Subject: Six-wheeled rover with camera mast for a sand hall

We fit out test sites for space research. Our present customer has an indoor hall of dry sand, fine dust and loose rock, at 5 to 35 °C, and needs a six-wheeled rover with a camera mast for planetary driving trials. We expect to take two a year and can pay about €90,000 for each.

The rover reaches the hall in a goods lift, so it must fit a 1.8 m cube with its mast up. Without payload it may weigh 130 kg at most. It carries 20 kg of instruments on a flat deck of at least 0.7 by 0.85 m.

On the sand it must make 250 m an hour, climb 20° fully laden, and stand still there when stopped. It has to straddle a 250 mm rock. With any one wheel on a 200 mm rock, the other five must still touch the ground. It must turn on the spot and drive sideways. A charge should last 1.5 hours of driving.

The researchers want no rubber and no air in the tyres. They also want to set the wheels' radial stiffness from the control desk, from below 3 kN/m to above 9 kN/m. The soft end is for runs in which the hall's hoist relieves the rover to lunar weight; we make the slings.

The mast carries two wide-angle cameras at least 400 mm apart, a narrow-angle camera and a stereo pair, with lenses at least 1.4 m above the ground. They must look all round, and at least 75° up and down. A lamp bridge crosses the hall with 0.8 m of headroom. The rover must pass under it, deck empty, without anybody stepping on the sand.

A button on the rover and a radio stop must each cut the motors while the computer stays on.

**Design reasoning**

I start with the weight. I allow 38 kg for the wheels with their drives, 21 for steering and legs, 8 for the suspension, 24 for body and deck, 8 for electrics and 6 for the mast: 105 kg. With payload that is 125 kg, or 125 × 9.81 / 6 = 204 N a wheel if the load is shared evenly. Aluminium follows from this. Body and deck in steel of the same thickness would weigh about 70 kg instead of 24, and the rover 151 kg.

**Keeping six wheels on the ground**

Sprung wheels on a rigid frame can't follow a 200 mm rock, because a wheel of this size has only about 20 mm to give. A rocker-bogie can, but it needs two rockers, two bogies and a differential across the body, where the electronics should go. Three bogies do it with three pivots: one on each side for the front and middle wheels, and one across the back for the rear pair. The body then rests on three points and needs no differential.

The side bogies have their wheels 630 mm apart. One wheel on a 200 mm rock tilts the bogie by asin(200/630) = 18.5°. The body may pitch 3° the other way, so I give it ±25°. The rear bogie spans 1,274 mm and gets ±20°. It is arched, so that its lowest parts lie 290 mm above the ground.

Each pivot is a hollow steel stub with two taper roller bearings. The rear stub is loaded most: it carries two wheels, 408 N, whose axles lie 107 mm behind the step to 25 mm diameter. That gives 408 × 107 / 1,383 mm³ = 32 MPa, and about 95 MPa if a drop trebles the load. The sharp step may treble that again, to 285 MPa; even annealed, 420 steel yields at about 345 MPa.

**A wheel that can be soft or stiff**

The tread is a chain of forty hinged aluminium tiles, carried by two rows of forty stainless leaf springs. Each row hangs on its own half of the hub. With the halves relaxed, the springs pivot freely on their rods and the wheel is soft. Turning one half by up to 20° lands each spring's tail on the next spring's loop. That clamps the roots, and the wheel becomes stiff. Exchangeable wheels would be simpler, but they can't be set from the desk.

The strip is 0.6 mm thick, 13.5 mm wide at the root and 9.5 mm along the arm. I estimate 2.5 kN/m relaxed and 10.7 kN/m fully preloaded at half travel. A spoked ring stops the tread after 20 mm.

A small gear motor turns the hub half through a ball screw and a short duplex chain. Its rated 75 N m at 64 mm radius is 1,170 N in the chain. The screw has 2 mm lead, the gears 1.5 to 1, so the motor gives 1,170 × 0.002 / (2π × 1.5 × 0.85) = 0.29 of its 0.4 N m. I estimate that the preload asks 63 N m at worst.

The drive motor lies inside the fixed hollow axle, out of the sand. It gives 7 N m at 22 rpm. Pinion and ring gear have 17 and 81 teeth, which makes 33 N m, or 28 after losses, at 4.6 rpm. On 20° the laden rover needs 125 × 9.81 × sin 20° × 0.17 / 6 = 12 N m a wheel. Sinking into sand adds to that, and I allow 20.

**Steering, and wires through a turning shaft**

Driving sideways means steering all six wheels through ±90°. Each wheel stands centrally under its steering axis, so traction doesn't turn it. Even with the whole 204 N at a corner of the flattened tread, 58 mm to the side and 80 mm ahead, and a friction of 1, turning takes 204 × 0.099 = 20 N m.

Strain wave gears would do, but six sets with brakes weigh on the price. I take a worm and a bronze wheel of 70 teeth, rated at 30 N m. The worm's lead angle is only 3.9°, so it should hold its angle without a brake. A crossed roller bearing carries the leg.

The wheel's cable can't simply twist in the steering shaft: 90° over its 74 mm is 1,200° a metre, and a torsion cable takes about 360. A capsule slip ring sits in the shaft's foot instead. The cables from the body hang in loops behind the bogies, with slack for the full swing.

**Getting 1.6 m of mast under 0.8 m**

Even with its lenses at the least height of 1.4 m, a telescopic mast would have to lose over 0.6 m, with its cables following. A hinge at the front wall needs one more drive, which can be the same as those for pan and tilt. So one drum design serves three times: frameless motor, brake, strain wave gear of 120 to 1 and crossed roller bearing.

The hinge decides its size. I estimate 39 N m for the level mast, against 0.5 × 120 × 0.7 = 42 N m rated. The brake holds 0.4 × 120 = 48 N m. The mast tube is octagonal, 50 mm across, with 1.5 mm walls.

**Making two a year**

No mould or casting pattern pays at this volume. Twelve legs a year are built from milled plates and screws. The body's walls are 2 mm laser-cut sheet, folded and screwed to milled blocks and sawn posts, so every wall can be replaced. The bogies are welded boxes, and their bearing seats are bored after welding. The six steering covers come in four shapes and are sintered from nylon powder. Hubs and drums are turned. The springs are cut soft, formed over mandrels and then hardened.

Battery, computer, cameras, motors, bearings and slip rings are bought. The battery feeds a power board with two relays in series, whose coils run through the button and the radio's stop contact. The computer has its own branch. Wheel, preload and mast brakes close without power.

Each wheel is built on the bench from axle to tread, and each steering unit on its base plate. The body is screwed together, then bogies, steering units, harness, deck and mast go on, and the wheels last. Four screws and a plug release a wheel. The circuit boards come down through the floor on a tray.

**Against the brief**

- Lift: met. 1,595 mm long, 1,548 wide and 1,635 high; up to about 1,634 wide while the wheels steer.
- Mass: 105 kg by estimate against 130; to be weighed.
- Deck size: met, 860 by 876 mm at the front notch, or 856 mm without the 20 mm gap between the two panels.
- 20 kg payload: met over the two rows of spacers that carry the panels, as 200 N midway along one bearer puts 44 N m on 1,260 mm³, or 35 MPa; to be tested elsewhere. After 0.3 mm of sag the panels' front, inner and rear edges rest on the ribs of the lower deck. The ribs run 3 mm past the flat sheet at both ends, as the folded edges stand up to 2.4 mm outside it. In front the lower deck comes to rest on the lid after 3 mm more. At the back the panel ends 28 mm behind its spacers. With 135 mm hanging free, 200 N at that edge would put 27 N m on a section of about 150 mm³: 180 MPa, close to the sheet's yield. With 28 mm it is 5.6 N m and 37 MPa, even without the ribs. A rib that took the whole 200 N, 57 mm behind the rear bearer, would have 11.4 N m on about 300 mm³, or 38 MPa, and its glue would have to hold 11.4 / 0.63 = 18 N at the front bearer. In front it reaches 209 mm past the bearer: 42 N m, 139 MPa against a yield of about 170, and 66 N on the glue.
- Speed: 7.7 cm/s or about 278 m/h without slip, as the loaded tread lies flat and lays down 40 × 25.1 mm a turn. That leaves 10 % for slip in the sand; to be tested.
- Slope, and standing on it: torque is met; grip and holding are to be tested on the customer's sand. The wheel motors' brakes have no rated torque yet; they must hold 12 × 17 / 81 = 2.5 N m at the gearbox.
- Straddling: met on firm ground, 270 mm with the tread on its stops, for rocks up to 960 mm wide. In sand the wheels may sink 20 mm deeper than the rock's foot; to be tested.
- One wheel on 200 mm: met, 21.5° of 25°.
- Turning on the spot and sideways: met, ±90° at every wheel.
- Tyres without rubber or air: met.
- Stiffness: 2.5 to 10.7 kN/m by estimate; to be tested.
- Cameras: met for spacing and movement, and for height when level. Lenses at 1,602 mm, wide-angle pair 468 mm apart, pan ±180°, tilt ±90°. Looking 75° down, the stereo lenses dip to 1,362 mm. If the buyer wants 1.4 m there too, the mast must grow by about 60 mm, tread travel included, which loads the hinge more. The narrow-angle camera has a lens of its own, 22 mm long against 16 for the wide-angle pair, and it sits inside the hood; with their lens it would only be a third wide-angle camera.
- Lamp bridge: met for height, 696 mm with the mast folded; raising it again is to be tested. The rover is then about 2.35 m long.
- Running time: 480 Wh / (187 W for the wheels at rated torque + 60 W allowed for the rest) = 1.9 h; to be tested.
- Dust and temperature: seals at hubs, steering, pivots and mast drives; to be tested.
- Stops: to be tested. By the circuit, each of them opens the motor relays and leaves the computer's branch live.
- Price: not costed; bought parts and shop hours must be added up against the €90,000 before release. Worm steering, shared mast drives and processes without moulds serve it.

The springs are the main risk. I estimate about 1,200 MPa in them at rated torque, so their life is finite, and one wheel must be tried before all 480 are made. In 1.5 hours each spring bends 4.6 × 90 = 414 times. How long they last must be worked out, and the buyer asked what life he needs; if it falls short, the strip must change. The soft settings are only for relieved weight: under full weight the tread drops onto its stops, and fully relaxed it goes slack under rated torque. The hinge drive has only 7 % in hand, and that on an estimate, so the mast head can't grow heavier, and the torque that holds the finished mast level must be measured before release.

design.py (build123d, millimetres) builds the pieces and their assembly, and ends with product, the parts list, where each made piece names the folder of its shop programs. Its other words: bodies: what moves as one, the first standing still; joins: how the copies of a body hold; joints: a tree, each at 0 in the pose drawn; stops: copies that meet at the end of a range; loops: pins that close a linkage; couples: gears, screws, belts and cables; rolls: how it runs on the floor; springs: their two ends; cables: drawn only; order: each copy with the way it comes from, and how far; show: about six seconds of the product at work; along: threaded on before the wire is fixed; carries: the load of its use; yearly: how many are made in a year; spec: the ratings, loads, sizes and flows of such a product; drives: what moves each axis; tools: tool points with their payload; tolerances: datums, sizes and fits that matter, by piece. Part 1 of 5:

FILE: design.py
"""Six-wheeled three-bogie rover with spring wheels and a camera mast. It drives toward -y; its left side is +x."""
import math
from collections import defaultdict

from build123d import *


ADD, CUT, KEEP = Mode.ADD, Mode.SUBTRACT, Mode.INTERSECT
CENTRE = [(0, 0)]


def polar(r, angle):
    return r * math.cos(math.radians(angle)), r * math.sin(math.radians(angle))


def circle(d, count, start=0):
    return [polar(d / 2, start + 360 * k / count) for k in range(count)]


def grid(xs, ys):
    return [(x, y) for x in xs for y in ys]


def moved(points, x, y):
    return [(a + x, b + y) for a, b in points]


def mirrored(half):
    return half + [(-p[0], *p[1:]) for p in reversed(half)]


# Metric threads: pitch, clearance hole, cap head diameter, hexagon key, lock nut across flats, height of its hexagon and in all
PITCH = {3: 0.5, 4: 0.7, 5: 0.8, 6: 1}
CLEAR = {3: 3.4, 4: 4.5, 5: 5.5, 6: 6.6}
CAP_HEAD = {3: 5.5, 4: 7, 5: 8.5, 6: 10}
CAP_KEY = {3: 2.5, 4: 3, 5: 4, 6: 5}
LOW_KEY = {3: 2, 4: 2.5, 5: 3, 6: 4}
NUT = {4: (7, 3.2, 5), 5: (8, 4.7, 6.2), 6: (10, 5.2, 7)}
TIGHT, SLIP = 0.02, 0.04  # interference of a bearing seat, play of a pilot
SPINDLE_SEAT, WORM_SEAT, NUT_SEAT, HINGE_SEAT, IDLER_SEAT = 24 - TIGHT / 2, 22 - TIGHT / 2, 21 - 2 * TIGHT, 32 - TIGHT, 7.97

# Chassis
AXLE_Z, PIVOT_Z = 170, 551
TRACK, REAR_TRACK = 1194, 1274
BOGIE_ARM, REAR_Y = 315, 625
PIVOT_Y = -BOGIE_ARM
SIDE_SWING, REAR_SWING, STEER_RANGE, PRELOAD_RANGE = 25, 20, 90, 20

# Tread. In the wheel's own frame z is the axle, pointing outboard.
TILES, TREAD_W, PIN_R, PIN_D, ROD_R = 40, 116, 160, 3, 81
TILE_ANGLE = 360 / TILES
TILE_R, TILE_HALF = polar(PIN_R, TILE_ANGLE / 2)
KNUCKLE_D, KNUCKLE_BORE, TILE_T, NOTCH = 6, 3.3, 1.5, 3.4  # the bore leaves room for the scatter of extruding and curling
GROUSER_TOP, RIB_FOOT, RIB_TOP, RIBS, RIB_PITCH, RIB_ROOT_R, GROUSER_HOLE = 10.5, 6, 9, 12, 10, 2, 3.5
PIN_SIDE_NOTCHES, FREE_SIDE_NOTCHES = [(10, 34), (48.6, 54)], [(0, 10.5), (33.5, 60)]
PIN_HEAD_D, PIN_HEAD_H, ROD_L = 4.5, 0.8, 17
ROD_D, ROD_HEAD_D, ROD_HEAD_H = PIN_D + TIGHT, 5, 1.5
ROD_PROFILE = [(0, 0), (ROD_D - 0.2, 0), (ROD_D, 0.3), (ROD_D, ROD_L), (ROD_HEAD_D, ROD_L), (ROD_HEAD_D, ROD_L + ROD_HEAD_H), (0, ROD_L + ROD_HEAD_H)]
SPRING_T, SPRING_ARM_W, SPRING_TIP_W, SPRING_TIP, SPRING_TAPER, SPRING_Z = 0.6, 9.5, 5, 9, 8, 53.8
SPRING_W = 13.5  # thin strip needs this width for the moments at loop and tail
SPRING_LEAN = 2 * TILE_ANGLE
SPRING_NECK = -25  # where the tail leaves the loop, which lies over behind the flange so that its back is a seat for the next tail
# Flat, inside radius and angle of each bend, from the hub loop outward; formed from strip, the shop has no wire eroder
SPRING_TAIL = [(1.2, 2, -49), (2.5, 12, 45), (4, 30, 26), (3, 0, 0)]  # preloaded, its heel lands on the next spring's loop and its tip props its own arm: the wheel is stiff
SPRING_LOOP = (0, KNUCKLE_BORE / 2, -220)  # relaxed, the open loop pivots freely on its rod: the wheel is soft
SPRING_ARM = [(1.2, 3, 50), (3, 12, -10), (36.3, 5, 108), (4, 80, -12), (47.1, KNUCKLE_BORE / 2, -290)]
BUMP_TRAVEL, BUMP_T, BUMP_Z, BUMP_SEAT_D, BUMP_BOLT_R, BUMP_ANGLES = 20, 3, -3, 149.5, 71, (36, 90, 144)  # the tread lands on the bump stop before a spring yields

HUB_BEARING = (101.6, 114.3, 6.35)
SEAT_IN, SEAT_OUT, SEAT_W = HUB_BEARING[0] - SLIP / 2, HUB_BEARING[1] - 3 * TIGHT, HUB_BEARING[2]  # inner rings slide on; outer rings are still tight 40 K warmer
FLANGE_D, FLANGE_IN, FLANGE_OUT, TUBE_D, HUB_BORE, BAND_D = 170, 54, 57, 118, 111, 134
AXLE_END, AXLE_SHOULDER, MOTOR_FACE, GEAR_TOP, KEEPER_Z, HUB_END, GEAR_FOOT, BRIDGE_FLOOR = 124, 116, -7, -13, -14, -21, -24, -30
LEVER_END, SLEEVE_FOOT, SLEEVE_END, WEB_Z, RING_GROOVE, SHOULDER_D = 46, -28, -29, -51, -58.15, 105
LUG_TOP, PLATE_T, DRUM_D, DRUM_BORE, DRUM_ROOM, LID_T = -61, 6, 150, 146, 45, 3
PLATE_FACE, PLATE_D = LUG_TOP - PLATE_T, DRUM_BORE - 0.2
AXLE_PROFILE = [(25.1, GEAR_TOP), (SEAT_IN, GEAR_TOP, 0.5), (SEAT_IN, -6), (52, -6), (52, 109), (SEAT_IN, 109, 0.5), (SEAT_IN, AXLE_SHOULDER), (104, AXLE_SHOULDER, 0.3), (104, 120),
                (113.5, 120), (113.5, AXLE_END, 0.5), (46, AXLE_END, 0.5), (46, MOTOR_FACE), (25.1, MOTOR_FACE)]
DRIVEN_PROFILE = [(SEAT_OUT, HUB_END, 0.5), (BAND_D, HUB_END), (BAND_D, BUMP_Z - 6), (BUMP_SEAT_D, BUMP_Z - 6), (BUMP_SEAT_D, BUMP_Z), (TUBE_D - 3, BUMP_Z),
                  (TUBE_D - 3, 32), (BAND_D, 32), (BAND_D, LEVER_END), (TUBE_D - 3, LEVER_END),
                  (TUBE_D - 3, FLANGE_IN), (FLANGE_D, FLANGE_IN), (FLANGE_D, FLANGE_OUT), (TUBE_D + 6, FLANGE_OUT),
                  (TUBE_D, FLANGE_OUT + 3), (TUBE_D, 123), (SEAT_OUT, 123, 0.5), (SEAT_OUT, AXLE_SHOULDER - SEAT_W), (HUB_BORE, AXLE_SHOULDER - SEAT_W), (HUB_BORE, GEAR_TOP + SEAT_W), (SEAT_OUT, GEAR_TOP + SEAT_W)]
SLOTTED_PROFILE = [(124, LUG_TOP), (PLATE_D, LUG_TOP, 0.5), (PLATE_D, -FLANGE_OUT), (FLANGE_D, -FLANGE_OUT), (FLANGE_D, -FLANGE_IN), (DRUM_BORE, -FLANGE_IN), (DRUM_BORE, WEB_Z),
                   (TUBE_D, WEB_Z), (TUBE_D, SLEEVE_END), (SEAT_OUT, SLEEVE_END, 0.3), (SEAT_OUT, SLEEVE_END - SEAT_W), (HUB_BORE, SLEEVE_END - SEAT_W),
                   (HUB_BORE, SEAT_W - FLANGE_OUT), (SEAT_OUT, SEAT_W - FLANGE_OUT), (SEAT_OUT, -FLANGE_OUT, 0.5), (124, -FLANGE_OUT)]
HUB_SLEEVE_PROFILE = [(96, LUG_TOP + 0.5), (SEAT_IN, LUG_TOP + 0.5, 0.5), (SEAT_IN, RING_GROOVE), (99.2, RING_GROOVE), (99.2, -FLANGE_OUT), (SEAT_IN, -FLANGE_OUT), (SEAT_IN, SLEEVE_END), (SHOULDER_D, SLEEVE_END),
                      (SHOULDER_D, SLEEVE_FOOT), (BAND_D, SLEEVE_FOOT), (BAND_D, GEAR_FOOT), (HUB_BORE - 2 * SLIP, GEAR_FOOT), (HUB_BORE - 2 * SLIP, GEAR_FOOT + 0.9), (SHOULDER_D, GEAR_FOOT + 0.9),
                      (SHOULDER_D, GEAR_FOOT - 0.5), (96, GEAR_FOOT - 0.5)]
BRIDGE_PROFILE = [(14, BRIDGE_FLOOR), (94, BRIDGE_FLOOR, 0.5), (94, KEEPER_Z), (14, KEEPER_Z)]
AXLE_SOCKET_D = 16
AXLE_PLUG_PROFILE = [(AXLE_SOCKET_D, 120), (46.08, 120, 0.5), (46.08, AXLE_END - 0.5), (AXLE_SOCKET_D, AXLE_END - 0.5)]
DUST_RING_PROFILE = [(SHOULDER_D - 0.08, SLEEVE_END), (TUBE_D, SLEEVE_END), (TUBE_D, SLEEVE_FOOT), (SHOULDER_D - 0.08, SLEEVE_FOOT)]
LIGHTENING = circle(140, 20)
ROD_HOLES = circle(2 * ROD_R, TILES, TILE_ANGLE / 2)
LEG_BOLTS = [polar(38, a) for a in (10, 62, 118, 170)]
AXLE_SPARE_HOLES = [polar(38, a) for a in (230, 310)]
WHEEL_MOTOR_BOLTS, BRIDGE_BOLTS = circle(32, 4, 45), grid((-8, 8), (-36, 36))
SLIP_RING_BOLTS, SLIP_RING_WAY = circle(34, 2), (0, 36)
MODULE, PINION_TEETH, IDLER_TEETH, RING_TEETH, BACKLASH = 1.25, 17, 32, 81, 0.08
IDLERS, IDLER_BUSH = circle(MODULE * (PINION_TEETH + IDLER_TEETH), 2), (8, 12, 8)
RING_PROFILE = [(HUB_BORE, GEAR_FOOT), (BAND_D, GEAR_FOOT), (BAND_D, HUB_END), (SEAT_OUT - 2 * SLIP, HUB_END), (SEAT_OUT - 2 * SLIP, GEAR_TOP, 0.3), (HUB_BORE, GEAR_TOP), (HUB_BORE, KEEPER_Z - 0.3),
                (MODULE * (RING_TEETH - 2) - 0.1, KEEPER_Z - 0.3), (MODULE * (RING_TEETH - 2) - 0.1, GEAR_FOOT + 1), (HUB_BORE, GEAR_FOOT + 1)]

# Preload gear, on its plate as seen from inboard
LEVER_ANGLE, LEVER_SEAT, LEVER_T, LEVER_ROOT, LEVER_W, LEVER_PIN_LEAD, LEVER_BOLTS = 216, 60, 8, 12, 26, 8.5, [(-6, 39), (6, 39)]
LEVER_R = LEVER_SEAT + LEVER_T / 2
RING_BOLTS = circle(124, 6, 210 - LEVER_ANGLE)  # the lever passes midway between two
BUMP_BOLTS = [polar(BUMP_BOLT_R, half - LEVER_ANGLE + a) for half in (0, 180) for a in BUMP_ANGLES]  # each in line with a hole of the flange
SLOT_R, SLOT_W, SLOT_STOP, SLOT_ARC, SHUTTER_T = 64.8, 11, 8.5, 30, 2
LUG_ANGLES, LUG_R = (256, 308, 0, 52, 102, 152), 66.5
DRUM_SCREW_ANGLES, DRUM_SCREW_Z = (26, 90, 166, 242, 330), -PLATE_T / 2
BRACKET_LID_SCREWS, PILLARS = [(-47, 40), (-24, 40)], [(16, -42), (-18, -45)]
POT_X, POT_PEG, PEG_D = -11, (-22, 3), 3.2
BRACKET_BOLTS, POT_BOLTS = [(-46, 38), (-17, 38), (19, 38), (19.5, -12)], grid([POT_X], (-31, 9))
SCREW_X, SCREW_Z, SCREW_LEAD, SMALL_TEETH, LARGE_TEETH = -30, 20, 2, 24, 36
WALL_FRONT, WALL_BACK, PRELOAD_MOTOR_FACE, SPUR_Y, SPUR_W, SPUR_HUB = 30, 46, 41, 47, 5.5, 1.5
SPINDLE_CAP_D, SPINDLE_CAP_T, SPINDLE_CAP_RECESS, SPINDLE_CAP_BOLTS = 39, 2.1, SPUR_Y - WALL_BACK + 0.1, circle(31, 3, 90)
SPINDLE_CAP_PROFILE = [(24.4, 0), (SPINDLE_CAP_D, 0), (SPINDLE_CAP_D, SPINDLE_CAP_T), (18, SPINDLE_CAP_T), (18, SPINDLE_CAP_RECESS), (24.4, SPINDLE_CAP_RECESS)]
BRACKET_CAP_BOLTS = [(SCREW_X + x, SCREW_Z - y) for x, y in SPINDLE_CAP_BOLTS]
PRELOAD_MOTOR_BOLTS = circle(21, 2, 90)
CHAIN_PITCH, CHAIN_LINKS, CHAIN_PIN_D, CHAIN_PIN_HALF, CHAIN_PIN_HOLE = 9.525, 3, 3.28, 17, 3.25  # 06B-2 roller chain
CHAIN_POCKETS, CARRIAGE_POCKET = [(-9.55, -0.8), (0.8, 9.55)], -55.5
LEVER_PIN = tuple(a + b for a, b in zip(polar(LEVER_R, LEVER_ANGLE), polar(LEVER_PIN_LEAD, LEVER_ANGLE - 90)))
CHAIN_LEAN, HEEL_L = 10.5, 21.9  # the chain pulls the lever; the carriage's heel pushes it when the torque reverses
CARRIAGE_PIN = tuple(a + b for a, b in zip(LEVER_PIN, polar(CHAIN_LINKS * CHAIN_PITCH, 90 + CHAIN_LEAN)))
KEEL_FROM, KEEL_TO, KEEL_W, KEEL_TOP, KEEL_TRAVEL, NUT_FROM, NUT_L, SCREW_FROM, SCREW_END = -46, 7.5, 10, 6.5, [-0.3, 22], -26, 26, -29, 60.5
DRUM_PROFILE = [(DRUM_BORE, FLANGE_OUT + PLATE_FACE), (DRUM_D, FLANGE_OUT + PLATE_FACE), (DRUM_D, DRUM_ROOM), (DRUM_BORE, DRUM_ROOM)]

# Leg. In a corner's own frame x points outboard from the steering axis.
LEG_W, LEG_T, LEG_Z, KNEE_X, SLOPE_T = 96, 10, 380, 74, 7
KNEE_Z = LEG_Z - (AXLE_END - KNEE_X)
SLOPE_L = math.hypot(AXLE_END - KNEE_X, LEG_Z - KNEE_Z)
CHEEK_T, CHEEK_IN, CHEEK_OUT, CHEEK_BOLT_Y, CHEEK_X, CHEEK_Z = 3, 34, 47, 42, 31, 262
CHEEK_HOLES = [(67, 361), (87, 341), (105, 318)]
TOP_BOLTS, SLOPE_BOLTS, UPRIGHT_BOLTS = (grid(a, (-CHEEK_BOLT_Y, CHEEK_BOLT_Y)) for a in ((38, 64), (12, SLOPE_L - 12), (269, 319)))

STEER_BEARING, BEARING_Z = (35, 95, 15), 396
BASE_Z, BASE_TOP, BASE_IN, BASE_OUT, BASE_HALF = 411, 423, -59, 66, 68
BASE_MID = (BASE_Z + BASE_TOP) / 2
WORM_Y, WORM_Z, WORM_TEETH, WORM_L, WORM_SPAN = 53, 449, 70, 20, 23
WORM_D, WORM_LEAD = 2 * WORM_Y - MODULE * WORM_TEETH, math.pi * MODULE
WORM_HELIX = math.degrees(math.atan(MODULE / WORM_D))
WORM_WHEEL_W, THROAT_R = 10, WORM_D / 2 + MODULE  # cut by a hob of the worm's own size, fed straight in
INNER_BOLTS, OUTER_BOLTS = circle(45, 8, 22.5), circle(83, 8, 22.5)
MOUNT_BOLTS, MOUNT_DOWELS, DOWEL_D, DOWEL_L = (15, 33), (5, 43), 6, 20  # the dowels carry the moment of traction
DOWEL_SEAT, DOWEL_HOLE = DOWEL_D - TIGHT, DOWEL_D + SLIP / 2
STAY_X, BLOCK_FOOT, WORM_PIN = 59, 9, -47
BLOCK_BOLTS, MOTOR_PLATE_BOLTS, STEER_MOTOR_BOLTS, STEER_LEAD = grid([38], (-9, 9)), grid([-55], (-18, 0, 18)), circle(28, 4, 45), 18.8
JUNCTION_Y, JUNCTION_H = 57, 24
READER_BOLTS, JUNCTION_BOLTS, COVER_SCREWS = grid([46], (-7, 7)), grid((-24, 24), [JUNCTION_Y]), [(57, -30), (57, 30), (-44, WORM_Y)]
BARREL_D, BARREL_Z, COVER_WALL = 58, 451, 1.6
STEER_FLANGE_PROFILE = [(20.1, 390), (116, 390, 0.5), (116, 409), (110 - 2 * TIGHT, 409, 0.5), (110 - 2 * TIGHT, 402), (107, 402), (107, 392), (20.1, 392)]
# The wheel's circuits cross the steering axis in a capsule slip ring in the shaft's foot; a stay on the spare worm block holes holds its rotor still
CAPSULE_D, CAPSULE_FROM, CAPSULE_TO, CAPSULE_SCREW_Z = 15.5, 391, 420, 412
CAPSULE_SEAT, CAPSULE_ROTOR_D, CAPSULE_FLATS, CAPSULE_ROTOR_TOP = CAPSULE_D + 0.1, 7, 5, CAPSULE_TO + 6
RING_STAY_D, RING_STAY_BORE, RING_STAY_W, RING_STAY_T, RING_STAY_TOP, RING_STAY_PLAY = 8.5, 6, 7.5, 3, 462, 0.5
RING_STAY_BOLTS = mirrored(moved(BLOCK_BOLTS[:1], 0, WORM_Y))
STEER_SHAFT_PROFILE = [(CAPSULE_SEAT, 384, 0.5), (20 - SLIP, 384, 0.5), (20 - SLIP, 392), (56, 392), (56, BEARING_Z), (35 - SLIP, BEARING_Z), (35 - SLIP, 402, 0.5), (24, 402), (24, BASE_TOP), (20 - SLIP, BASE_TOP),
                       (20 - SLIP, 454), (19, 454), (19, 455.3), (20 - SLIP, 455.3), (20 - SLIP, 458, 0.5), (10, 458), (10, CAPSULE_TO), (CAPSULE_SEAT, CAPSULE_TO)]  # groove for a DIN 471 circlip
KEY_FROM, KEY_TO = 434, 450
WORM_PROFILE = [(6, -52), (9.7, -52, 0.3), (9.7, -30), (10.01, -30), (10.01, -WORM_SPAN), (13, -WORM_SPAN), (13, -WORM_L / 2), (WORM_D + 2 * MODULE, -WORM_L / 2), (WORM_D + 2 * MODULE, WORM_L / 2),
                (13, WORM_L / 2), (13, WORM_SPAN), (10.01, WORM_SPAN), (10.01, 30, 0.5), (0, 30), (0, -38), (6, -38)]
WORM_WHEEL_D = 91  # the rim is turned off beside the throat, to pass the worm blocks
WORM_WHEEL_PROFILE = [(20, -18, 0.5), (32, -18), (32, -WORM_WHEEL_W / 2), (WORM_WHEEL_D, -WORM_WHEEL_W / 2), (WORM_WHEEL_D, WORM_WHEEL_W / 2), (20, WORM_WHEEL_W / 2, 0.3)]
CAN_PROFILE = [(40, -129), (44, -129, 0.5), (44, BASE_IN), (22.1, BASE_IN), (22.1, BASE_IN - 2), (40, BASE_IN - 2)]
GUSSET, GUSSET_T = [(-9, 535), (-50, 504), (57, 407), (71, 420)], 4
GUSSET_HOLES = [(-13, 516), (-30, 503), (1, 497), (-15, 489), (1, 477), (19, 470), (33, 450)]
STAY, STAY_T, STAY_FLANGE, STAY_BOLT = [(-53, 493), (0, 493), (0, 495), (-53, 531)], 3, 23, (53, 509)

# Bogies: welded boxes. Outlines run along the beam from the pivot, with heights above the floor.
BOX_W, BOX_T, BOX_GAP, SIDE_PLATE_T = 38, 3, 33, 5
SIDE_TOP, SIDE_TOE, SIDE_BOTTOM = [(111, 599), (270, 517)], [(270, 447, 20), (361, 400, 30)], [(87, 506), (361, 361)]
SIDE_WINDOW = [(116, 578, 5), (100, 518, 5), (251, 438, 5), (251, 507, 5)]  # inside corners are rounded against cracks
REAR_TOP, REAR_BOTTOM = [(87, 599), (517, 412)], [(60, 503), (476, 290)]
REAR_TOE = [(517, 325), (500, 290)]  # behind the post, the corner is cut back from the steered tread
POST_T, POST_STEP, POST_BOLT_X, POST_BOLT_Z, STRUT_PIN = 10, 4, (490, 509), (300, 398), (524, 553)
OUTRIGGER_BOLTS, OUTRIGGER_T = [(POST_BOLT_X[0], POST_BOLT_Z[0]), *grid(POST_BOLT_X, POST_BOLT_Z[1:])], 14
STRUT_FOOT = (REAR_TRACK / 2 + STAY_X, BASE_MID)
STRUT_L, STRUT_EYE = math.dist(STRUT_PIN, STRUT_FOOT), 44
STRUT_EYE_PROFILE = [(0, -7), (14, -7, 3), (14, 28), (20, 28), (20, STRUT_EYE), (12.9, STRUT_EYE), (12.9, 60, 0.5), (0, 60)]
# Pivots, z outward from the doubler
STUB_BOLTS, PIVOT_CABLES, STOP_BOLTS, STOP_FOOT, STOP_LOW = circle(48, 4, 45), grid((-36, 36), [38]), grid((-30, 0, 30), [508]), 12, 473
PIVOT_LOOP_Z = 24  # where the cables hang between wall and bogie
BOSS_FROM, CONE_Z, CONE_W = 18, (26, 47), 15  # two 32005 taper roller bearings back to back, preloaded by the lock nut
CONE_BORE, CUP_D, CUP_W, CUP_ANGLE, CONE_APEX, ROLLERS, ROLLER_D, ROLLER_LEAN, ROLLER_AT = 25, 47, 11.5, 16, 65.17, 19, 5.2, 14, 74.43
STUB_PROFILE = [(14, -10), (30 - SLIP, -10, 0.5), (30 - SLIP, 0), (62, 0), (62, 6, 0.5), (30, 6), (30, CONE_Z[0], 0.5), (25.01, CONE_Z[0]), (25.01, 59), (22.5, 59), (22.5, 62), (25, 62), (25, 70, 1), (14, 70)]
CUP_SEAT, JACKING_HOLES = CUP_D - TIGHT, circle(51.5, 6)
SIDE_BOSS_PROFILE, REAR_BOSS_PROFILE = (
    [(CUP_SEAT, BOSS_FROM, 0.5), (57, BOSS_FROM), (57, BOX_GAP + t), (63, BOX_GAP + t), (63, BOX_GAP + BOX_W - t), (57, BOX_GAP + BOX_W - t), (57, 71),
     (CUP_SEAT, 71, 0.5), (CUP_SEAT, CONE_Z[1]), (42, CONE_Z[1]), (42, CONE_Z[0] + CONE_W), (CUP_SEAT, CONE_Z[0] + CONE_W)] for t in (SIDE_PLATE_T, BOX_T))
PIVOT_CAP_PROFILE = [(41, 65), (47.03, 65, 0.5), (47.03, 71), (57, 71), (57, 76, 0.5), (30, 76), (30, 74.5), (0, 74.5), (0, 73), (41, 73)]

# Body and deck
BODY_HALF, BODY_FRONT, BODY_BACK, FLOOR_Z, WALL_TOP, SHEET, WALL_FLANGE, LID_SHEET = 465, -426, 490, 467, 638, 2, 22, 1.5
FLOOR_TOP, LID_TOP = FLOOR_Z + SHEET, WALL_TOP + LID_SHEET
ROOM_LOW, ROOM_HIGH, BACKING_T, RIM_INSET = FLOOR_TOP + SHEET, WALL_TOP - SHEET, 14, 11
PIVOT_BLOCK_HALF, PIVOT_BLOCK_SCREW, DECK_BLOCK_HALF, DECK_BLOCK_SCREW, MAST_BLOCK_HALF, MAST_BLOCK_SCREW = 52, (18, 46), 45, (39,), 66, (58,)
BULKHEAD_BOLTS = grid([0], (490, 610))
BEAM_W, BEAM_TOP, BEAM_FLANGE, BEAM_BOLTS, BEAM_END_BOLTS = 70, 632, 26, grid((-32, 32), [618]), grid((-8, 8), [620])
LIP_HALF, LIP_H = 345, 9
DECK_ROWS, DECK_POST_W, DECK_POST_BOLTS = (-160, 440), 56.6, grid((-20, 20), (555, 620))
BEARER_W, BEARER_H, BEARER_WALL, BEARER_HALF, TONGUE_X = 60, 16, 1.5, 451, 436
PAN_T, PAN_EDGE, DECK_TOP, DECK_FRONT = 1.2, 14, 694, -397
LOWER_PAN_Z = LID_TOP + BEARER_H
SPACER_Z = LOWER_PAN_Z + PAN_T
LOWER_NOTCH, FRONT_NOTCH = (36, DECK_FRONT + 30), (70, DECK_FRONT + 46)
LOWER_PAN = mirrored([LOWER_NOTCH, (LOWER_NOTCH[0], DECK_FRONT), (402, DECK_FRONT), (448, -340), (448, 500)])
FRONT_PAN = mirrored([FRONT_NOTCH, (FRONT_NOTCH[0], DECK_FRONT), (410, DECK_FRONT), (430, -374), (430, 92)])
REAR_PAN = mirrored([(430, 112), (430, 503), (410, 525)])
SPACER_X, SPACER_SCREW, RIB_X, RIB_H = (-236, 0, 236), 52, (-390, -272, -65, 177, 390), 23
RAIL_X, RAIL_Z, RAIL_D, RAIL_FROM, RAIL_TO = 463, 651, 16, -290, 490
# Electrics on the floor
BATTERY, BATTERY_AT, STRAP_X, STRAP_BOLT = (260, 170, 110), (0, 280), (-80, 80), 104
STRAP_W, STRAP_FOOT, PAD_T, PAD_FITTED, BATTERY_PLAY, BATTERY_STOP_BOLTS = 30, 26, 6, 4, 0.5, grid([17], (-35, 35))
TRAY_AT, TRAY_Z, HATCH_HALF, TRAY_BOLTS = (0, -60), FLOOR_Z - SHEET, (280, 101), grid(range(-290, 291, 145), (-112, 112))
BOARD, BOARD_HOLES, BOARD_LIFT = (120, 80, 1.6), grid((-55, 55), (-35, 35)), 8
BOARD_PLACES = {"front right": (-210, -55), "middle right": (-210, 55), "rear right": (-70, 55), "power": (70, 55), "middle left": (210, 55), "front left": (210, -55), "rear left": (70, -55)}
MOTOR_PLUG, SENSOR_PLUG, BUS_PLUGS, BUS_PEGS = (0, -32), (30, 32), grid((-52, 52), [0]), grid([3], (-8, 8))
BUS_D, BUS_BEND, BUS_RISE = 7, 24, 36
POWER_PLUGS = {"charger": (-43, 33), "battery": (-24, 33), "radio": (2, 33), "stop": (14, 33), "converter": (28, 33), "computer": (54, 21)}
BOXES = {"Computer": ((160, 110, 50), (270, 190)), "Converter": ((70, 50, 25), (270, 330)), "Inertial unit": ((40, 40, 20), (0, 140)), "Radio": ((90, 60, 28), (-300, 140)),
         "Mast controller": ((100, 140, 35), (-385, -120))}
STOP_BUTTON_AT, ISOLATOR_AT, CHARGE_AT, AERIAL_AT = (290, 570), (360, 570), (325, 510), (215, 530)

# Mast. Its own frame has x = y = 0 on the tube's axis.
MAST_X, MAST_Y, HINGE_Z, PAN_Z, TILT_Z = -335, -472, 551, 1351, 1410
MAST_W, MAST_CORNER, MAST_WALL, MAST_FROM, MAST_TO = 50, 10, 1.5, 590, 1284
HINGE_X, TILT_X, LUG_T, DRIVE_D, NECK_D, TONGUE_W = 45, -40, 6, 68, 48, 29
WALL_Y = BODY_FRONT - MAST_Y
MAST_BOLTS = [(-54, 500), (54, 500), (0, 514), (-39, 598), (39, 598)]
FORK_CABLES, TUBE_OUTLETS = grid((-8, 8), [539]), grid([0], (1215, 1240))  # pan and tilt cables run inside the tube
CAMERA_INLET, HINGE_INLET = (82, HINGE_Z + 26), (82, HINGE_Z - 26)  # behind the drum
MAST_INLETS = [CAMERA_INLET, HINGE_INLET, *FORK_CABLES]
FOLD, FOLD_PIN_R, FOLD_PIN_L = 90, 21, 18  # a pin of the fork lands at each end of a slot in the base
CONDUIT_D, CONDUIT_X, CONDUIT_Y, CONDUIT_BEND, OUTLET_X, OUTLET_Z = 11, 33, 2, 25, 42, 1345
CONDUIT = [(106, 593), (CONDUIT_X, 593), (CONDUIT_X, 1258), (OUTLET_X, 1287), (OUTLET_X, OUTLET_Z)]  # it ends below the sweep of the tilt link
CLIP_Z, CLIP_SCREW_Y = [655 + 148 * k for k in range(5)], -9
# Mast drives, z out of the output
SPLINE_BOLTS, OUTPUT_BOLTS, OUTPUT_DOWELS, BRAKE_BOLTS = circle(54, 12, 15), circle(19, 6), circle(19, 6, 30), circle(20, 3, 60)
OUTPUT_DOWEL_D, OUTPUT_DOWEL_L, OUTPUT_PILOT, OUTPUT_Z, DRIVE_SEAL = 3, 24, 12, 6.5, (28, 35, 3)
DRIVE_BEARING_Z, OUTPUT_HUB_FACE = OUTPUT_Z - 8, OUTPUT_Z - 0.2  # the link seats on the bearing's inner ring, clear of the hub
CUP_Z, SPLINE_Z, SPLINE_BACK, SKIRT_Z, SKIRT_D, DRIVE_BACK, DRIVE_END, RIM_SCREW_Z, RIM_ANGLES, PLUG_Z = -7, -28, -34.5, -17, 64, -58.5, -60, -22.5, (30, 150, 210, 330), -39
STATOR_D, STATOR_Z, STACK, WINDING, ROTOR_BORE, BELL_Z, BRAKE_D, BRAKE_Z, BRAKE_L = 60, -53, 10, 4.5, 33, -38.5, 28, -55.5, 16
FRONT_ROTOR_BEARING, REAR_ROTOR_BEARING = (4, 8, 3), (4, 10, 3)
OUTPUT_DOWEL_HOLE, ROTOR_SEAT = OUTPUT_DOWEL_D + SLIP / 2, REAR_ROTOR_BEARING[1] - TIGHT / 2
NECK_PROFILE = [(41, -3, 0.3), (DRIVE_D, -3), (DRIVE_D, 0), (NECK_D - 0.1, 0), (NECK_D - 0.1, 10, 0.5), (DRIVE_SEAL[1] - 2 * TIGHT, 10, 0.3), (DRIVE_SEAL[1] - 2 * TIGHT, OUTPUT_Z), (41, OUTPUT_Z)]
HOUSING_PROFILE = [(60.02, SPLINE_BACK, 0.5), (SKIRT_D - SLIP, SPLINE_BACK, 0.5), (SKIRT_D - SLIP, SKIRT_Z), (DRIVE_D, SKIRT_Z), (DRIVE_D, -3), (41 - SLIP, -3), (41 - SLIP, DRIVE_BEARING_Z, 0.3),
                   (36, DRIVE_BEARING_Z), (36, -6), (47, -6), (47, SPLINE_Z), (60.02, SPLINE_Z)]
OUTPUT_HUB_PROFILE = [(8.2, CUP_Z - 2.8), (10 - TIGHT / 2, CUP_Z - 2.8, 0.3), (10 - TIGHT / 2, CUP_Z), (29, CUP_Z, 0.3), (29, DRIVE_BEARING_Z), (25, DRIVE_BEARING_Z), (25, OUTPUT_HUB_FACE, 0.3),
                      (OUTPUT_PILOT - SLIP, OUTPUT_HUB_FACE), (OUTPUT_PILOT - SLIP, OUTPUT_Z + 3, 0.5), (6.5, OUTPUT_Z + 3), (6.5, CUP_Z + 3), (8 - TIGHT / 2, CUP_Z + 3), (8 - TIGHT / 2, CUP_Z),
                      (8.2, CUP_Z - 0.3)]  # one spigot centres the flexspline, the other the link
ROTOR_SHAFT_PROFILE = [(0, DRIVE_BACK), (3.99, DRIVE_BACK, 0.3), (3.99, BRAKE_Z), (5, BRAKE_Z), (5, BRAKE_Z + 1), (ROTOR_BORE - 0.03, BRAKE_Z + 1, 0.3), (ROTOR_BORE - 0.03, STATOR_Z + STACK),
                       (35, STATOR_Z + STACK), (35, BELL_Z + 2.5), (9, BELL_Z + 2.5), (9, SPLINE_BACK + 0.3), (5.98, SPLINE_BACK + 0.3), (5.98, -20.5), (5, -20), (5, CUP_Z - 0.2),
                       (3.99, CUP_Z - 0.2), (3.99, CUP_Z + 3, 0.3), (0, CUP_Z + 3)]
MOTOR_CUP = [(DRIVE_D, SKIRT_Z), (SKIRT_D, SKIRT_Z, 0.5), (SKIRT_D, SPLINE_BACK - 0.5), (STATOR_D + 0.05, SPLINE_BACK - 0.5, 0.5), (STATOR_D + 0.05, STATOR_Z), (58.4, STATOR_Z), (58.4, BRAKE_Z), (0, BRAKE_Z)]
DRIVE_COVER_PROFILE = [(0, DRIVE_END), (DRIVE_D, DRIVE_END, 0.5), *MOTOR_CUP]
PAN_RING_PROFILE = [(NECK_D, 0), (DRIVE_D, 0), (DRIVE_D, LUG_T, 2), (NECK_D, LUG_T)]
HINGE_PIN_PROFILE = [(8, -39), (19, -39), (19, -36), (15.01, -36), (15.01, -26), (14.05, -MAST_W / 2), (14.05, -16, 0.5), (8, -16)]
HINGE_CAP_PROFILE = [(0, -57), (53, -57, 0.5), (53, -41.5), (49, -41.5), (49, -40), (32 + 2 * TIGHT, -40), (32 + 2 * TIGHT, -36, 0.3), (27, -36), (27, -54), (0, -54)]  # with a groove to prise it off
# Head, about the middle of the camera bar's underside
HEAD_X, HEAD_Z, LENS_Z = -12, 1568, 34
PLATFORM_T, PLATFORM_WEB, PLATFORM_BOLTS = 12, 5, grid((-14, 14), (-16, 3))
BAR_HALF, BAR_FRONT, BAR_BACK, BAR_H, BAR_WALL, BAR_CORNER, BAR_INLET = 266, -13, 49, 63, 2, 12, (-12, 30)
BAR_WEBS, BAR_BOLTS, WIDE_X, NARROW_X, MIRROR_X = (-118, 60, 118), grid((-36, 36), (0, 34)), 234, -149, -88
BAR_LID_SCREWS = [(x, 18) for x in BAR_WEBS] + grid((-260, 260), [43])
CAMERA_BOLTS, MIRROR_BOLTS = grid((-11, 11), (-11, 11)), grid((MIRROR_X - 6, MIRROR_X + 6), [0])
STEREO_FRONT, STEREO_T, STEREO_X, STEREO_BOLTS, STEREO_FOOT_BOLTS = -73, 8, 48, grid((-15, 15), (-15, 15)), grid((-18, 18), (-69, -56))
STEREO_INLETS = grid((-40, 40), [LENS_Z])  # behind the stereo frame
HUB_BOX = ((62, 30, 20), (-75, 30))  # the cameras' hub inside the bar


# ---- Features. Each works on the part being built. Points are (x, y) along Z, (y, z) along X and (x, z) along Y.
WAYS = {"X": Vector(1, 0, 0), "Y": Vector(0, 1, 0), "Z": Vector(0, 0, 1)}


def plane(axis, at):
    return {"X": Plane.YZ.offset(at), "Y": Plane.XZ.offset(-at), "Z": Plane.XY.offset(at)}[axis]


def spot(way, at, point=(0, 0)):
    """A place whose z points along way ("+X", "-Z", ...)."""
    on = plane(way[1], at)
    return Location(Plane(on.from_local_coords(point), on.x_dir, WAYS[way[1]] * int(way[0] + "1")))


def outline(points, on=Plane.XY, corner=fillet):
    """A polygon; a third number rounds or chamfers that corner."""
    with BuildSketch(on) as sketch:
        with BuildLine():
            Polyline(*[p[:2] for p in points], close=True)
        make_face()
        for p in points:
            if len(p) > 2:
                corner(sketch.vertices().sort_by_distance((*p[:2], 0))[0], p[2])
    return sketch.sketch


def prism(points, start, end, axis="Z", mode=ADD):
    extrude(outline(points, plane(axis, min(start, end))), abs(end - start), dir=WAYS[axis], mode=mode)


def block(a0, a1, b0, b1, start, end, axis="Z", mode=ADD, r=0):
    prism([(a, b, r)[:3 if r else 2] for a, b in ((a0, b0), (a1, b0), (a1, b1), (a0, b1))], start, end, axis, mode)


def boss(d, start, end, at=CENTRE, axis="Z", mode=ADD):
    with BuildSketch(plane(axis, min(start, end))) as sketch:
        with Locations(*at):
            Circle(d / 2)
    extrude(sketch.sketch, abs(end - start), dir=WAYS[axis], mode=mode)


def bore(d, start, end, at=CENTRE, axis="Z"):
    boss(d, start, end, at, axis, CUT)


def tapped(m, start, end, at=CENTRE, axis="Z"):
    """Blind threads, with the tap drill three pitches deeper."""
    bore(m, start, end, at, axis)
    bore(m - PITCH[m], end, end + math.copysign(3 * PITCH[m], end - start), at, axis)


def blind(d, start, end, at=CENTRE, axis="Z", point=118):
    """Drilled holes that end in the drill's point."""
    bore(d, start, end, at, axis)
    with Locations(*[spot("-+"[end > start] + axis, end, p) for p in at]):
        Cone(d / 2, 0, d / 2 / math.tan(math.radians(point / 2)), align=(Align.CENTER, Align.CENTER, Align.MIN), mode=CUT)


def cone(d, depth, way, face, at=CENTRE):
    with Locations(*[spot(way, face, p) for p in at]):
        Cone(d / 2 - depth, d / 2, depth, align=(Align.CENTER, Align.CENTER, Align.MAX), mode=CUT)


def countersunk(m, start, end, at=CENTRE, axis="Z"):
    """For ISO 10642 heads."""
    bore(CLEAR[m], start, end, at, axis)
    cone(2.24 * m, 0.62 * m, "+-"[end > start] + axis, start, at)


def counterbored(m, start, end, at=CENTRE, axis="Z"):
    bore(CLEAR[m], start, end, at, axis)
    bore(CAP_HEAD[m] + 1, start, start + math.copysign(m, end - start), at, axis)


def seat(d, start, end, at=CENTRE, axis="Z"):
    """A fitted bore with its lead-in."""
    bore(d, start, end, at, axis)
    cone(d + 1, 0.6, "+-"[end > start] + axis, start, at)


def radial(r, angle, z):
    return Rot(0, 0, angle) * spot("+X", r, (0, z))


def radial_holes(d, r, depth, angles, z):
    with Locations(*[radial(r, a, z) for a in angles]):
        Cylinder(d / 2, 2 * depth, mode=CUT)


def turned(profile):
    revolve(outline([(d / 2, *rest) for d, *rest in profile], Plane.XZ, chamfer), Axis.Z)


def teeth(module, count, on, tip=1, root=1.25, backlash=BACKLASH, shift=0):
    """Involute teeth of 20 degrees, the first on +x. shift: how far the cutter stands back."""
    pitch = module * count / 2
    base, top, foot = pitch * math.cos(math.radians(20)), pitch + shift + tip * module, pitch + shift - root * module
    thickness = math.pi * module / 2 - backlash + 2 * shift * math.tan(math.radians(20))
    involute = lambda r: math.tan(a := math.acos(min(base / r, 1))) - a
    half = lambda r: math.degrees(thickness / (2 * pitch) + involute(pitch) - involute(r))
    edges = []
    for k in range(count):
        at = lambda r, side, k=k: polar(r, 360 * k / count + side * half(r))
        for side in (-1, 1):
            edges.append(Edge.make_three_point_arc(at(max(base, foot), side), at(pitch + shift, side), at(top, side)))
            if foot < base:
                edges.append(Edge.make_line(at(foot, side), at(base, side)))
        edges += [Edge.make_line(at(top, -1), at(top, 1)), Edge.make_line(at(foot, 1), at(foot, -1, k + 1))]
    return on * Face(Wire(edges))


def flange(on, a, b, t, height):
    """Folds a flange up from the edge a to b of a sheet that lies on the plane, to the left of that edge. Inside radius t."""
    start, along = on.from_local_coords(a), on.from_local_coords(b) - on.from_local_coords(a)
    with BuildSketch(Plane(start, along.cross(on.z_dir), -along)) as section:
        with BuildLine():
            RadiusArc((0, 0), (2 * t, 2 * t), -2 * t)
            Polyline((2 * t, 2 * t), (2 * t, height), (t, height), (t, 2 * t))
            RadiusArc((t, 2 * t), (0, t), t)
            Line((0, t), (0, 0))
        make_face()
    extrude(section.sketch, along.length, dir=along.normalized())


def walk(point, heading, bends, t):
    """The middle line of a bent strip: runs of two (flat) or three (arc) points, each with its heading."""
    runs, point = [], Vector(point)
    for flat, r, angle in bends:
        if flat:
            runs.append([(point, heading), (point := point + polar(flat, heading), heading)])
        if angle:
            arm = math.copysign(r + t / 2, angle)
            centre = point + polar(arm, heading + 90)
            runs.append([(centre - polar(arm, heading + 90 + angle * k), heading + angle * k) for k in (0, 0.5, 1)])
            point, heading = runs[-1][-1]
    return runs


def strip(runs, t):
    left, right = ([[p + polar(side * t / 2, h + 90) for p, h in run] for run in runs] for side in (1, -1))
    ends = [[left[0][0], right[0][0]], [left[-1][-1], right[-1][-1]]]
    return Face(Wire([Edge.make_line(*run) if len(run) == 2 else Edge.make_three_point_arc(*run) for run in left + right + ends]))


def octagon(grow, r=None):
    a, b = MAST_W / 2 + grow, MAST_W / 2 - MAST_CORNER + grow * math.tan(math.pi / 8)
    return [(x, y, r)[:3 if r else 2] for x, y in mirrored([(b, -a), (a, -b), (a, b), (b, a)])]


def make_turned(profile):
    with BuildPart() as piece:
        turned(profile)
    return piece.part


def make_tube(d, inside, length):
    with BuildPart() as tube:
        boss(d, 0, length)
        bore(inside, 0, length)
    return tube.part


# ---- Wheel
def tile_section():
    top = KNUCKLE_D / 2
    with BuildSketch() as section:
        Polygon(*mirrored([(TILE_HALF, top - TILE_T), (TILE_HALF, top), (RIB_FOOT, top), (TILE_T / 2, RIB_TOP), (TILE_T / 2, GROUSER_TOP)]), align=None)
        with Locations((-TILE_HALF, 0), (TILE_HALF, 0)):
            Circle(KNUCKLE_D / 2)
            Circle(KNUCKLE_BORE / 2, mode=CUT)
    return section.sketch

def make_tile():
    bays = [RIB_PITCH * (k - RIBS / 2) for k in range(RIBS + 1)]
    with BuildPart() as tile:
        extrude(tile_section(), TREAD_W / 2, both=True)
        with BuildSketch(Plane.XZ.offset(-KNUCKLE_D / 2)):
            with Locations(*[(side * (TILE_T / 2 + RIB_FOOT), z) for side in (-1, 1) for z in bays]):
                RectangleRounded(2 * RIB_FOOT, RIB_PITCH - TILE_T, RIB_ROOT_R)
        extrude(amount=-GROUSER_TOP, mode=CUT)
        bore(GROUSER_HOLE, -TILE_T, TILE_T, grid([6], bays[1:-1]), "X")
        for edge, notches in ((1, PIN_SIDE_NOTCHES), (-1, FREE_SIDE_NOTCHES)):
            for a, b in notches + [(-b, -a) for a, b in notches]:
                block(edge * (TILE_HALF - NOTCH), edge * 20, -5, 5, a, b, mode=CUT)
    return tile.part


def make_tile_pin():
    with BuildPart() as pin:
        boss(PIN_D, -TREAD_W / 2, TREAD_W / 2)
        for side in (-1, 1):
            boss(PIN_HEAD_D, side * TREAD_W / 2, side * (TREAD_W / 2 + PIN_HEAD_H))  # peened after fitting
    return pin.part


def spring_runs():
    """From the tail's tip to the eye, with the loop round the origin."""
    neck = polar(SPRING_LOOP[1] + SPRING_T / 2, SPRING_NECK)
    tail = [[(p, h + 180) for p, h in reversed(run)] for run in reversed(walk(neck, SPRING_NECK + 90, SPRING_TAIL, SPRING_T))]
    return tail + walk(neck, SPRING_NECK + 270, [SPRING_LOOP] + SPRING_ARM, SPRING_T)


def make_leaf_spring():
    runs = spring_runs()
    root, arm = runs[:-5], runs[-5:]  # they meet at the knee
    along = lambda point, heading: Plane(point, polar(1, heading), polar(1, heading - 90))
    waist = [(-SPRING_ARM[2][0], -SPRING_W), (0, -SPRING_ARM_W), (0, -SPRING_W)]
    narrowing = [(-SPRING_TIP - SPRING_TAPER, -SPRING_ARM_W), (-SPRING_TIP, -SPRING_TIP_W), (4, -SPRING_TIP_W), (4, -SPRING_ARM_W)]
    with BuildPart() as spring:
        extrude(strip(root, SPRING_T), SPRING_W, dir=(0, 0, -1))
        extrude(outline(waist, along(*arm[0][0])), SPRING_T, both=True, mode=CUT)
        extrude(strip(arm, SPRING_T), SPRING_ARM_W, dir=(0, 0, -1))
        extrude(outline(narrowing, along(*arm[-1][0])), 6, both=True, mode=CUT)
    return spring.part


def make_bump_stop():
    """Half of the spoked ring between the two spring rows"""
    rim = PIN_R - KNUCKLE_D / 2 - BUMP_TRAVEL
    with BuildPart() as stop:
        boss(2 * rim, 0, BUMP_T)
        with BuildSketch() as windows:
            Circle(rim - 10)
            Circle(BUMP_SEAT_D / 2 + 3, mode=CUT)
            with PolarLocations(0, 6, angular_range=180):
                Rectangle(2 * rim, 6, mode=CUT)
            Rectangle(2 * rim, 12, mode=CUT)
            fillet(windows.vertices(), 5)
        extrude(amount=BUMP_T, mode=CUT)
        bore(TUBE_D - 2.8, 0, BUMP_T)
        block(-rim - 1, rim + 1, -rim - 1, 0.2, 0, BUMP_T, mode=CUT)
        block(-LEVER_SEAT - LEVER_ROOT - 1, LEVER_SEAT + LEVER_ROOT + 1, 0, LEVER_W / 2 + 1, 0, BUMP_T, mode=CUT)
        bore(CLEAR[4], 0, BUMP_T, [polar(BUMP_BOLT_R, a) for a in BUMP_ANGLES])
    return stop.part


def make_axle():
    with BuildPart() as axle:
        turned(AXLE_PROFILE)
        countersunk(4, GEAR_TOP, MOTOR_FACE, WHEEL_MOTOR_BOLTS)
        bore(IDLER_SEAT, GEAR_TOP, -6, IDLERS)
        bore(4, GEAR_TOP, -6, BRIDGE_BOLTS)
        bore(5.5, GEAR_TOP, -6, [SLIP_RING_WAY])
        bore(8.5, 20, 27, [(0, 100)], "Y")
        tapped(5, AXLE_END, AXLE_END - 9, LEG_BOLTS + AXLE_SPARE_HOLES)
    return axle.part


def lever_keyway(start, end, width):
    with Locations(Rot(0, 0, 180 - LEVER_ANGLE) * Pos(LEVER_SEAT, 0, start)):
        Box(20, width, end - start, align=(Align.MIN, Align.CENTER, Align.MIN), mode=CUT)


def lever_screws(r):
    return [Rot(0, 0, 180 - LEVER_ANGLE) * spot("+X", r, p) for p in LEVER_BOLTS]


def make_driven_hub():
    with BuildPart() as hub:
        turned(DRIVEN_PROFILE)
        bore(PIN_D, FLANGE_IN, FLANGE_OUT, ROD_HOLES)
        bore(12, FLANGE_IN, FLANGE_OUT, LIGHTENING)
        tapped(4, HUB_END, HUB_END + 7, RING_BOLTS)
        bore(4, BUMP_Z - 6, BUMP_Z, BUMP_BOLTS)
        lever_keyway(HUB_END, LEVER_END, LEVER_W)
        with Locations(*lever_screws(LEVER_SEAT)):
            Cylinder(2, 14, mode=CUT)
    return hub.part


def lever_slot(first, last, start, end):
    with BuildSketch(plane("Z", start)) as slot:
        SlotArc(Edge.make_three_point_arc(*[polar(SLOT_R, a) for a in (first, (first + last) / 2, last)]), SLOT_W)
    extrude(slot.sketch, end - start, dir=(0, 0, 1), mode=CUT)


def make_slotted_hub():
    lugs, lever = [polar(LUG_R, 180 - a) for a in LUG_ANGLES], 180 - LEVER_ANGLE
    with BuildPart() as hub:
        turned(SLOTTED_PROFILE)
        with BuildSketch(plane("Z", LUG_TOP)) as recess:
            Circle(70.5)
            with Locations(*[polar(71, 180 - a) for a in LUG_ANGLES]):
                Circle(8.8, mode=CUT)
            fillet([v for v in recess.vertices() if min(math.dist((v.X, v.Y), p) for p in lugs) < 10.5 and math.hypot(v.X, v.Y) > 70.4], 3.5)
        extrude(amount=-FLANGE_OUT - LUG_TOP, mode=CUT)
        lever_slot(lever - SLOT_STOP, lever + SLOT_ARC, -FLANGE_OUT, WEB_Z)
        bore(PIN_D, -FLANGE_OUT, -FLANGE_IN, ROD_HOLES)
        bore(5, LUG_TOP, WEB_Z, lugs)
    return hub.part


def make_hub_sleeve():
    """Carries the slotted half on the driven one, so the chain's pull never reaches the axle."""
    with BuildPart() as sleeve:
        turned(HUB_SLEEVE_PROFILE)
        countersunk(4, SLEEVE_FOOT, GEAR_FOOT, RING_BOLTS)
        lever_keyway(SLEEVE_FOOT, GEAR_FOOT, 70)
    return sleeve.part


def make_bearing_keeper():
    """Holds the hub on the axle by the inner ring of its bearing; the motor's screws stay in reach."""
    with BuildPart() as keeper:
        boss(SHOULDER_D, KEEPER_Z, GEAR_TOP)
        for d, at in ((42, CENTRE), (8.3, IDLERS), (CLEAR[4], BRIDGE_BOLTS), (6, [SLIP_RING_WAY])):
            bore(d, KEEPER_Z, GEAR_TOP, at)
    return keeper.part


def make_idler_bridge():
    with BuildPart() as bridge:
        turned(BRIDGE_PROFILE)
        bore(96, GEAR_FOOT, KEEPER_Z)
        for side in (-1, 1):
            block(-14, 14, side * 29, side * 44, GEAR_FOOT, KEEPER_Z, r=4)  # legs between the idlers
        bore(CLEAR[4], BRIDGE_FLOOR, KEEPER_Z, BRIDGE_BOLTS)
        bore(5.6, BRIDGE_FLOOR, KEEPER_Z, [SLIP_RING_WAY])
        bore(8.05, BRIDGE_FLOOR, GEAR_FOOT, IDLERS)
        bore(3, BRIDGE_FLOOR, GEAR_FOOT, SLIP_RING_BOLTS)
    return bridge.part


def gear_blank(module, count, hole, width, hub=0):
    d = module * (count + 2)
    return [(hole, 0, 0.3), *([(10, 0), (10, hub)] if hub else []), (d, hub), (d, width), (hole, width, 0.3)]


def make_gear(module, count, hole, width, hub=0, key=0):
    with BuildPart() as gear:
        extrude(teeth(module, count, plane("Z", hub)), width - hub, dir=(0, 0, 1))
        if hub:
            boss(10, 0, hub)
        bore(hole, 0, width)
        cone(hole + 0.6, 0.4, "+Z", width)
        cone(hole + 0.6, 0.4, "-Z", 0)
        if key:
            block(0, (hole + key) / 2, -key / 2, key / 2, 0, width, mode=CUT)  # DIN 6885 keyway
    return gear.part


WHEEL_PINION = dict(module=MODULE, count=PINION_TEETH, hole=8, width=10, key=3)
IDLER = dict(module=MODULE, count=IDLER_TEETH, hole=IDLER_BUSH[1], width=9.6)
PRELOAD_PINION = dict(module=1, count=SMALL_TEETH, hole=6, width=SPUR_W, hub=SPUR_HUB, key=2)
PRELOAD_GEAR = dict(module=1, count=LARGE_TEETH, hole=6, width=SPUR_W, hub=SPUR_HUB, key=2)


def ring_gaps(z=0):
    return teeth(MODULE, RING_TEETH, plane("Z", z).rotated((0, 0, 180 / RING_TEETH)), tip=1.25, root=1, backlash=-BACKLASH)


def make_ring_gear():
    with BuildPart() as ring:
        turned(RING_PROFILE)
        extrude(ring_gaps(GEAR_FOOT), GEAR_TOP - GEAR_FOOT, dir=(0, 0, 1), mode=CUT)
        bore(CLEAR[4], GEAR_FOOT, HUB_END, RING_BOLTS)
        lever_keyway(GEAR_FOOT, HUB_END, 70)
    return ring.part


def make_preload_lever():
    chain, half = PLATE_FACE - SCREW_Z, (LEVER_W - SLIP) / 2
    with BuildPart() as lever:
        block(LEVER_SEAT, LEVER_SEAT + LEVER_T, -half, half, chain - CHAIN_PIN_HALF, LEVER_END)
        block(LEVER_SEAT, LEVER_SEAT + LEVER_ROOT, -half, half, WEB_Z + SHUTTER_T, LEVER_END)
        for a, b in CHAIN_POCKETS:
            block(1.5, 20, chain + a, chain + b, 0, 80, "X", CUT, r=2.2)
        blind(CHAIN_PIN_HOLE, chain - CHAIN_PIN_HALF, chain + CHAIN_PIN_HALF + 1, [(LEVER_R, LEVER_PIN_LEAD)])
        bore(CLEAR[4], 0, 80, LEVER_BOLTS, "X")
    return lever.part


def make_slot_shutter():
    """Felt on the lever's step; it keeps sand out of the slot."""
    with BuildPart() as shutter:
        boss(DRUM_BORE, 0, SHUTTER_T)
        bore(TUBE_D, 0, SHUTTER_T)
        prism([(0, 0), polar(100, -22), polar(100, SLOT_ARC + 8)], 0, SHUTTER_T, mode=KEEP)
        block(0, LEVER_SEAT + LEVER_T, -LEVER_W / 2, LEVER_W / 2, 0, SHUTTER_T, mode=CUT)
    return shutter.part


def make_preload_plate():
    with BuildPart() as plate:
        boss(PLATE_D, -PLATE_T, 0)
        lever_slot(LEVER_ANGLE - SLOT_STOP - PRELOAD_RANGE - 1, LEVER_ANGLE + SLOT_STOP, -PLATE_T, 0)
        block(SCREW_X - KEEL_W / 2, SCREW_X + KEEL_W / 2, KEEL_FROM + KEEL_TRAVEL[0], KEEL_TO + KEEL_TRAVEL[1], -PLATE_T, 0, mode=CUT, r=3.5)
        countersunk(5, 0, -PLATE_T, [polar(LUG_R, a) for a in LUG_ANGLES])
        countersunk(5, -PLATE_T, 0, BRACKET_BOLTS)
        countersunk(3, -PLATE_T, 0, POT_BOLTS)
        bore(3, -PLATE_T, 0, PILLARS)
        bore(8, -PLATE_T, 0)
        bore(28, -PLATE_T, 0, [(42, 17), (42, -17)])
        for d, depth in ((3, 7), (3 - PITCH[3], 8.5)):
            radial_holes(d, PLATE_D / 2, depth, DRUM_SCREW_ANGLES, DRUM_SCREW_Z)
    return plate.part


def make_preload_bracket():
    screw, motor = [(SCREW_X, SCREW_Z)], [(0, SCREW_Z)]
    with BuildPart() as bracket:
        block(-52, 24, WALL_FRONT, WALL_BACK, 0, DRUM_ROOM)
        prism([(-18, 0), (WALL_FRONT, 0), (WALL_FRONT, 40), (18, 40), (-18, 20)], 15, 24, "X")  # buttress
        seat(SPINDLE_SEAT, WALL_BACK, SPUR_Y - 15, screw, "Y")
        bore(18, WALL_FRONT, WALL_BACK, screw, "Y")
        bore(28.4, WALL_FRONT, PRELOAD_MOTOR_FACE, motor, "Y")
        bore(12.1, WALL_FRONT, WALL_BACK, motor, "Y")
        countersunk(3, WALL_BACK, PRELOAD_MOTOR_FACE, moved(PRELOAD_MOTOR_BOLTS, 0, SCREW_Z), "Y")
        tapped(5, 0, 7.5, BRACKET_BOLTS)
        tapped(3, DRUM_ROOM, DRUM_ROOM - 6, BRACKET_LID_SCREWS)
        tapped(3, WALL_BACK, WALL_BACK - 7, BRACKET_CAP_BOLTS, "Y")
    return bracket.part


def make_spindle_cap():
    """Holds the ball screw's bearing in its seat when the carriage pushes."""
    with BuildPart() as cap:
        turned(SPINDLE_CAP_PROFILE)
        countersunk(3, SPINDLE_CAP_T, 0, SPINDLE_CAP_BOLTS)
    return cap.part


def make_carriage():
    half, lug, heel = KEEL_W / 2 - 0.05, CARRIAGE_PIN[1] - 4.5, CARRIAGE_PIN[1] - HEEL_L
    with BuildPart() as carriage:
        prism([(-44, NUT_FROM), (-16, NUT_FROM), (-16, KEEL_TO), (-57, KEEL_TO), (-67, KEEL_TO - 6.5), (-67, lug), (-44, lug, 8.5)], 0.1, SCREW_Z + CHAIN_PIN_HALF)
        prism([(-44, NUT_FROM), (-48, heel, 8.5), (-67, heel), (-67, lug), (-44, lug)], 0.1, SCREW_Z - 11)
        block(SCREW_X - half, SCREW_X + half, KEEL_FROM, KEEL_TO, -PLATE_T, KEEL_TOP, r=3.5)
        seat(NUT_SEAT, NUT_FROM, NUT_FROM + NUT_L, [(SCREW_X, SCREW_Z)], "Y")
        bore(13, NUT_FROM, KEEL_TO, [(SCREW_X, SCREW_Z)], "Y")
        for a, b in CHAIN_POCKETS:
            block(-70, CARRIAGE_POCKET, SCREW_Z + a, SCREW_Z + b, NUT_FROM, KEEL_TO, "Y", CUT)
        bore(CHAIN_PIN_HOLE, 0, SCREW_Z + CHAIN_PIN_HALF, [CARRIAGE_PIN])
        blind(PEG_D, -16, -22.5, [POT_PEG], "X")
    return carriage.part


def make_drum():
    with BuildPart() as drum:
        turned(DRUM_PROFILE)
        radial_holes(CLEAR[3], DRUM_D / 2, 3, DRUM_SCREW_ANGLES, DRUM_SCREW_Z)
    return drum.part


def make_drum_lid():
    with BuildPart() as lid:
        boss(DRUM_D, DRUM_ROOM, DRUM_ROOM + LID_T)
        countersunk(3, DRUM_ROOM + LID_T, DRUM_ROOM, BRACKET_LID_SCREWS + PILLARS)
    return lid.part


# ---- Leg
def edge_holes(at):
    for side in (-1, 1):
        blind(3.4, side * LEG_W / 2, side * (LEG_W / 2 - 3), at, "Y")  # for the pins of the assembly jig


def make_leg_top():
    half = LEG_W / 2
    with BuildPart() as top:
        block(0, KNEE_X, -half, half, LEG_Z, LEG_Z + LEG_T)
        boss(LEG_W, LEG_Z, LEG_Z + LEG_T)
        seat(20, LEG_Z + LEG_T, LEG_Z)
        counterbored(4, LEG_Z, LEG_Z + LEG_T, INNER_BOLTS)
        bore(4, LEG_Z, LEG_Z + LEG_T, TOP_BOLTS)
        block(33, 67, -30, 30, LEG_Z, LEG_Z + 6, mode=CUT, r=7)  # pocket
        edge_holes(grid((21, 57), [LEG_Z + LEG_T / 2]))
    return top.part


def make_leg_slope():
    with BuildPart() as slope:
        prism([(0, 0), (SLOPE_L, 0), (SLOPE_L + SLOPE_T, SLOPE_T), (-SLOPE_T, SLOPE_T)], -LEG_W / 2, LEG_W / 2, "Y")
        block(11, SLOPE_L - 3, -30, 30, 0, SLOPE_T, mode=CUT, r=4.5)
        bore(4, 0, SLOPE_T, SLOPE_BOLTS)
        edge_holes(grid((4, SLOPE_L - 4), [SLOPE_T / 2]))
        bore(3.4, SLOPE_T - 2, SLOPE_T, grid([0], (-33, -11, 11, 33)))
    return slope.part
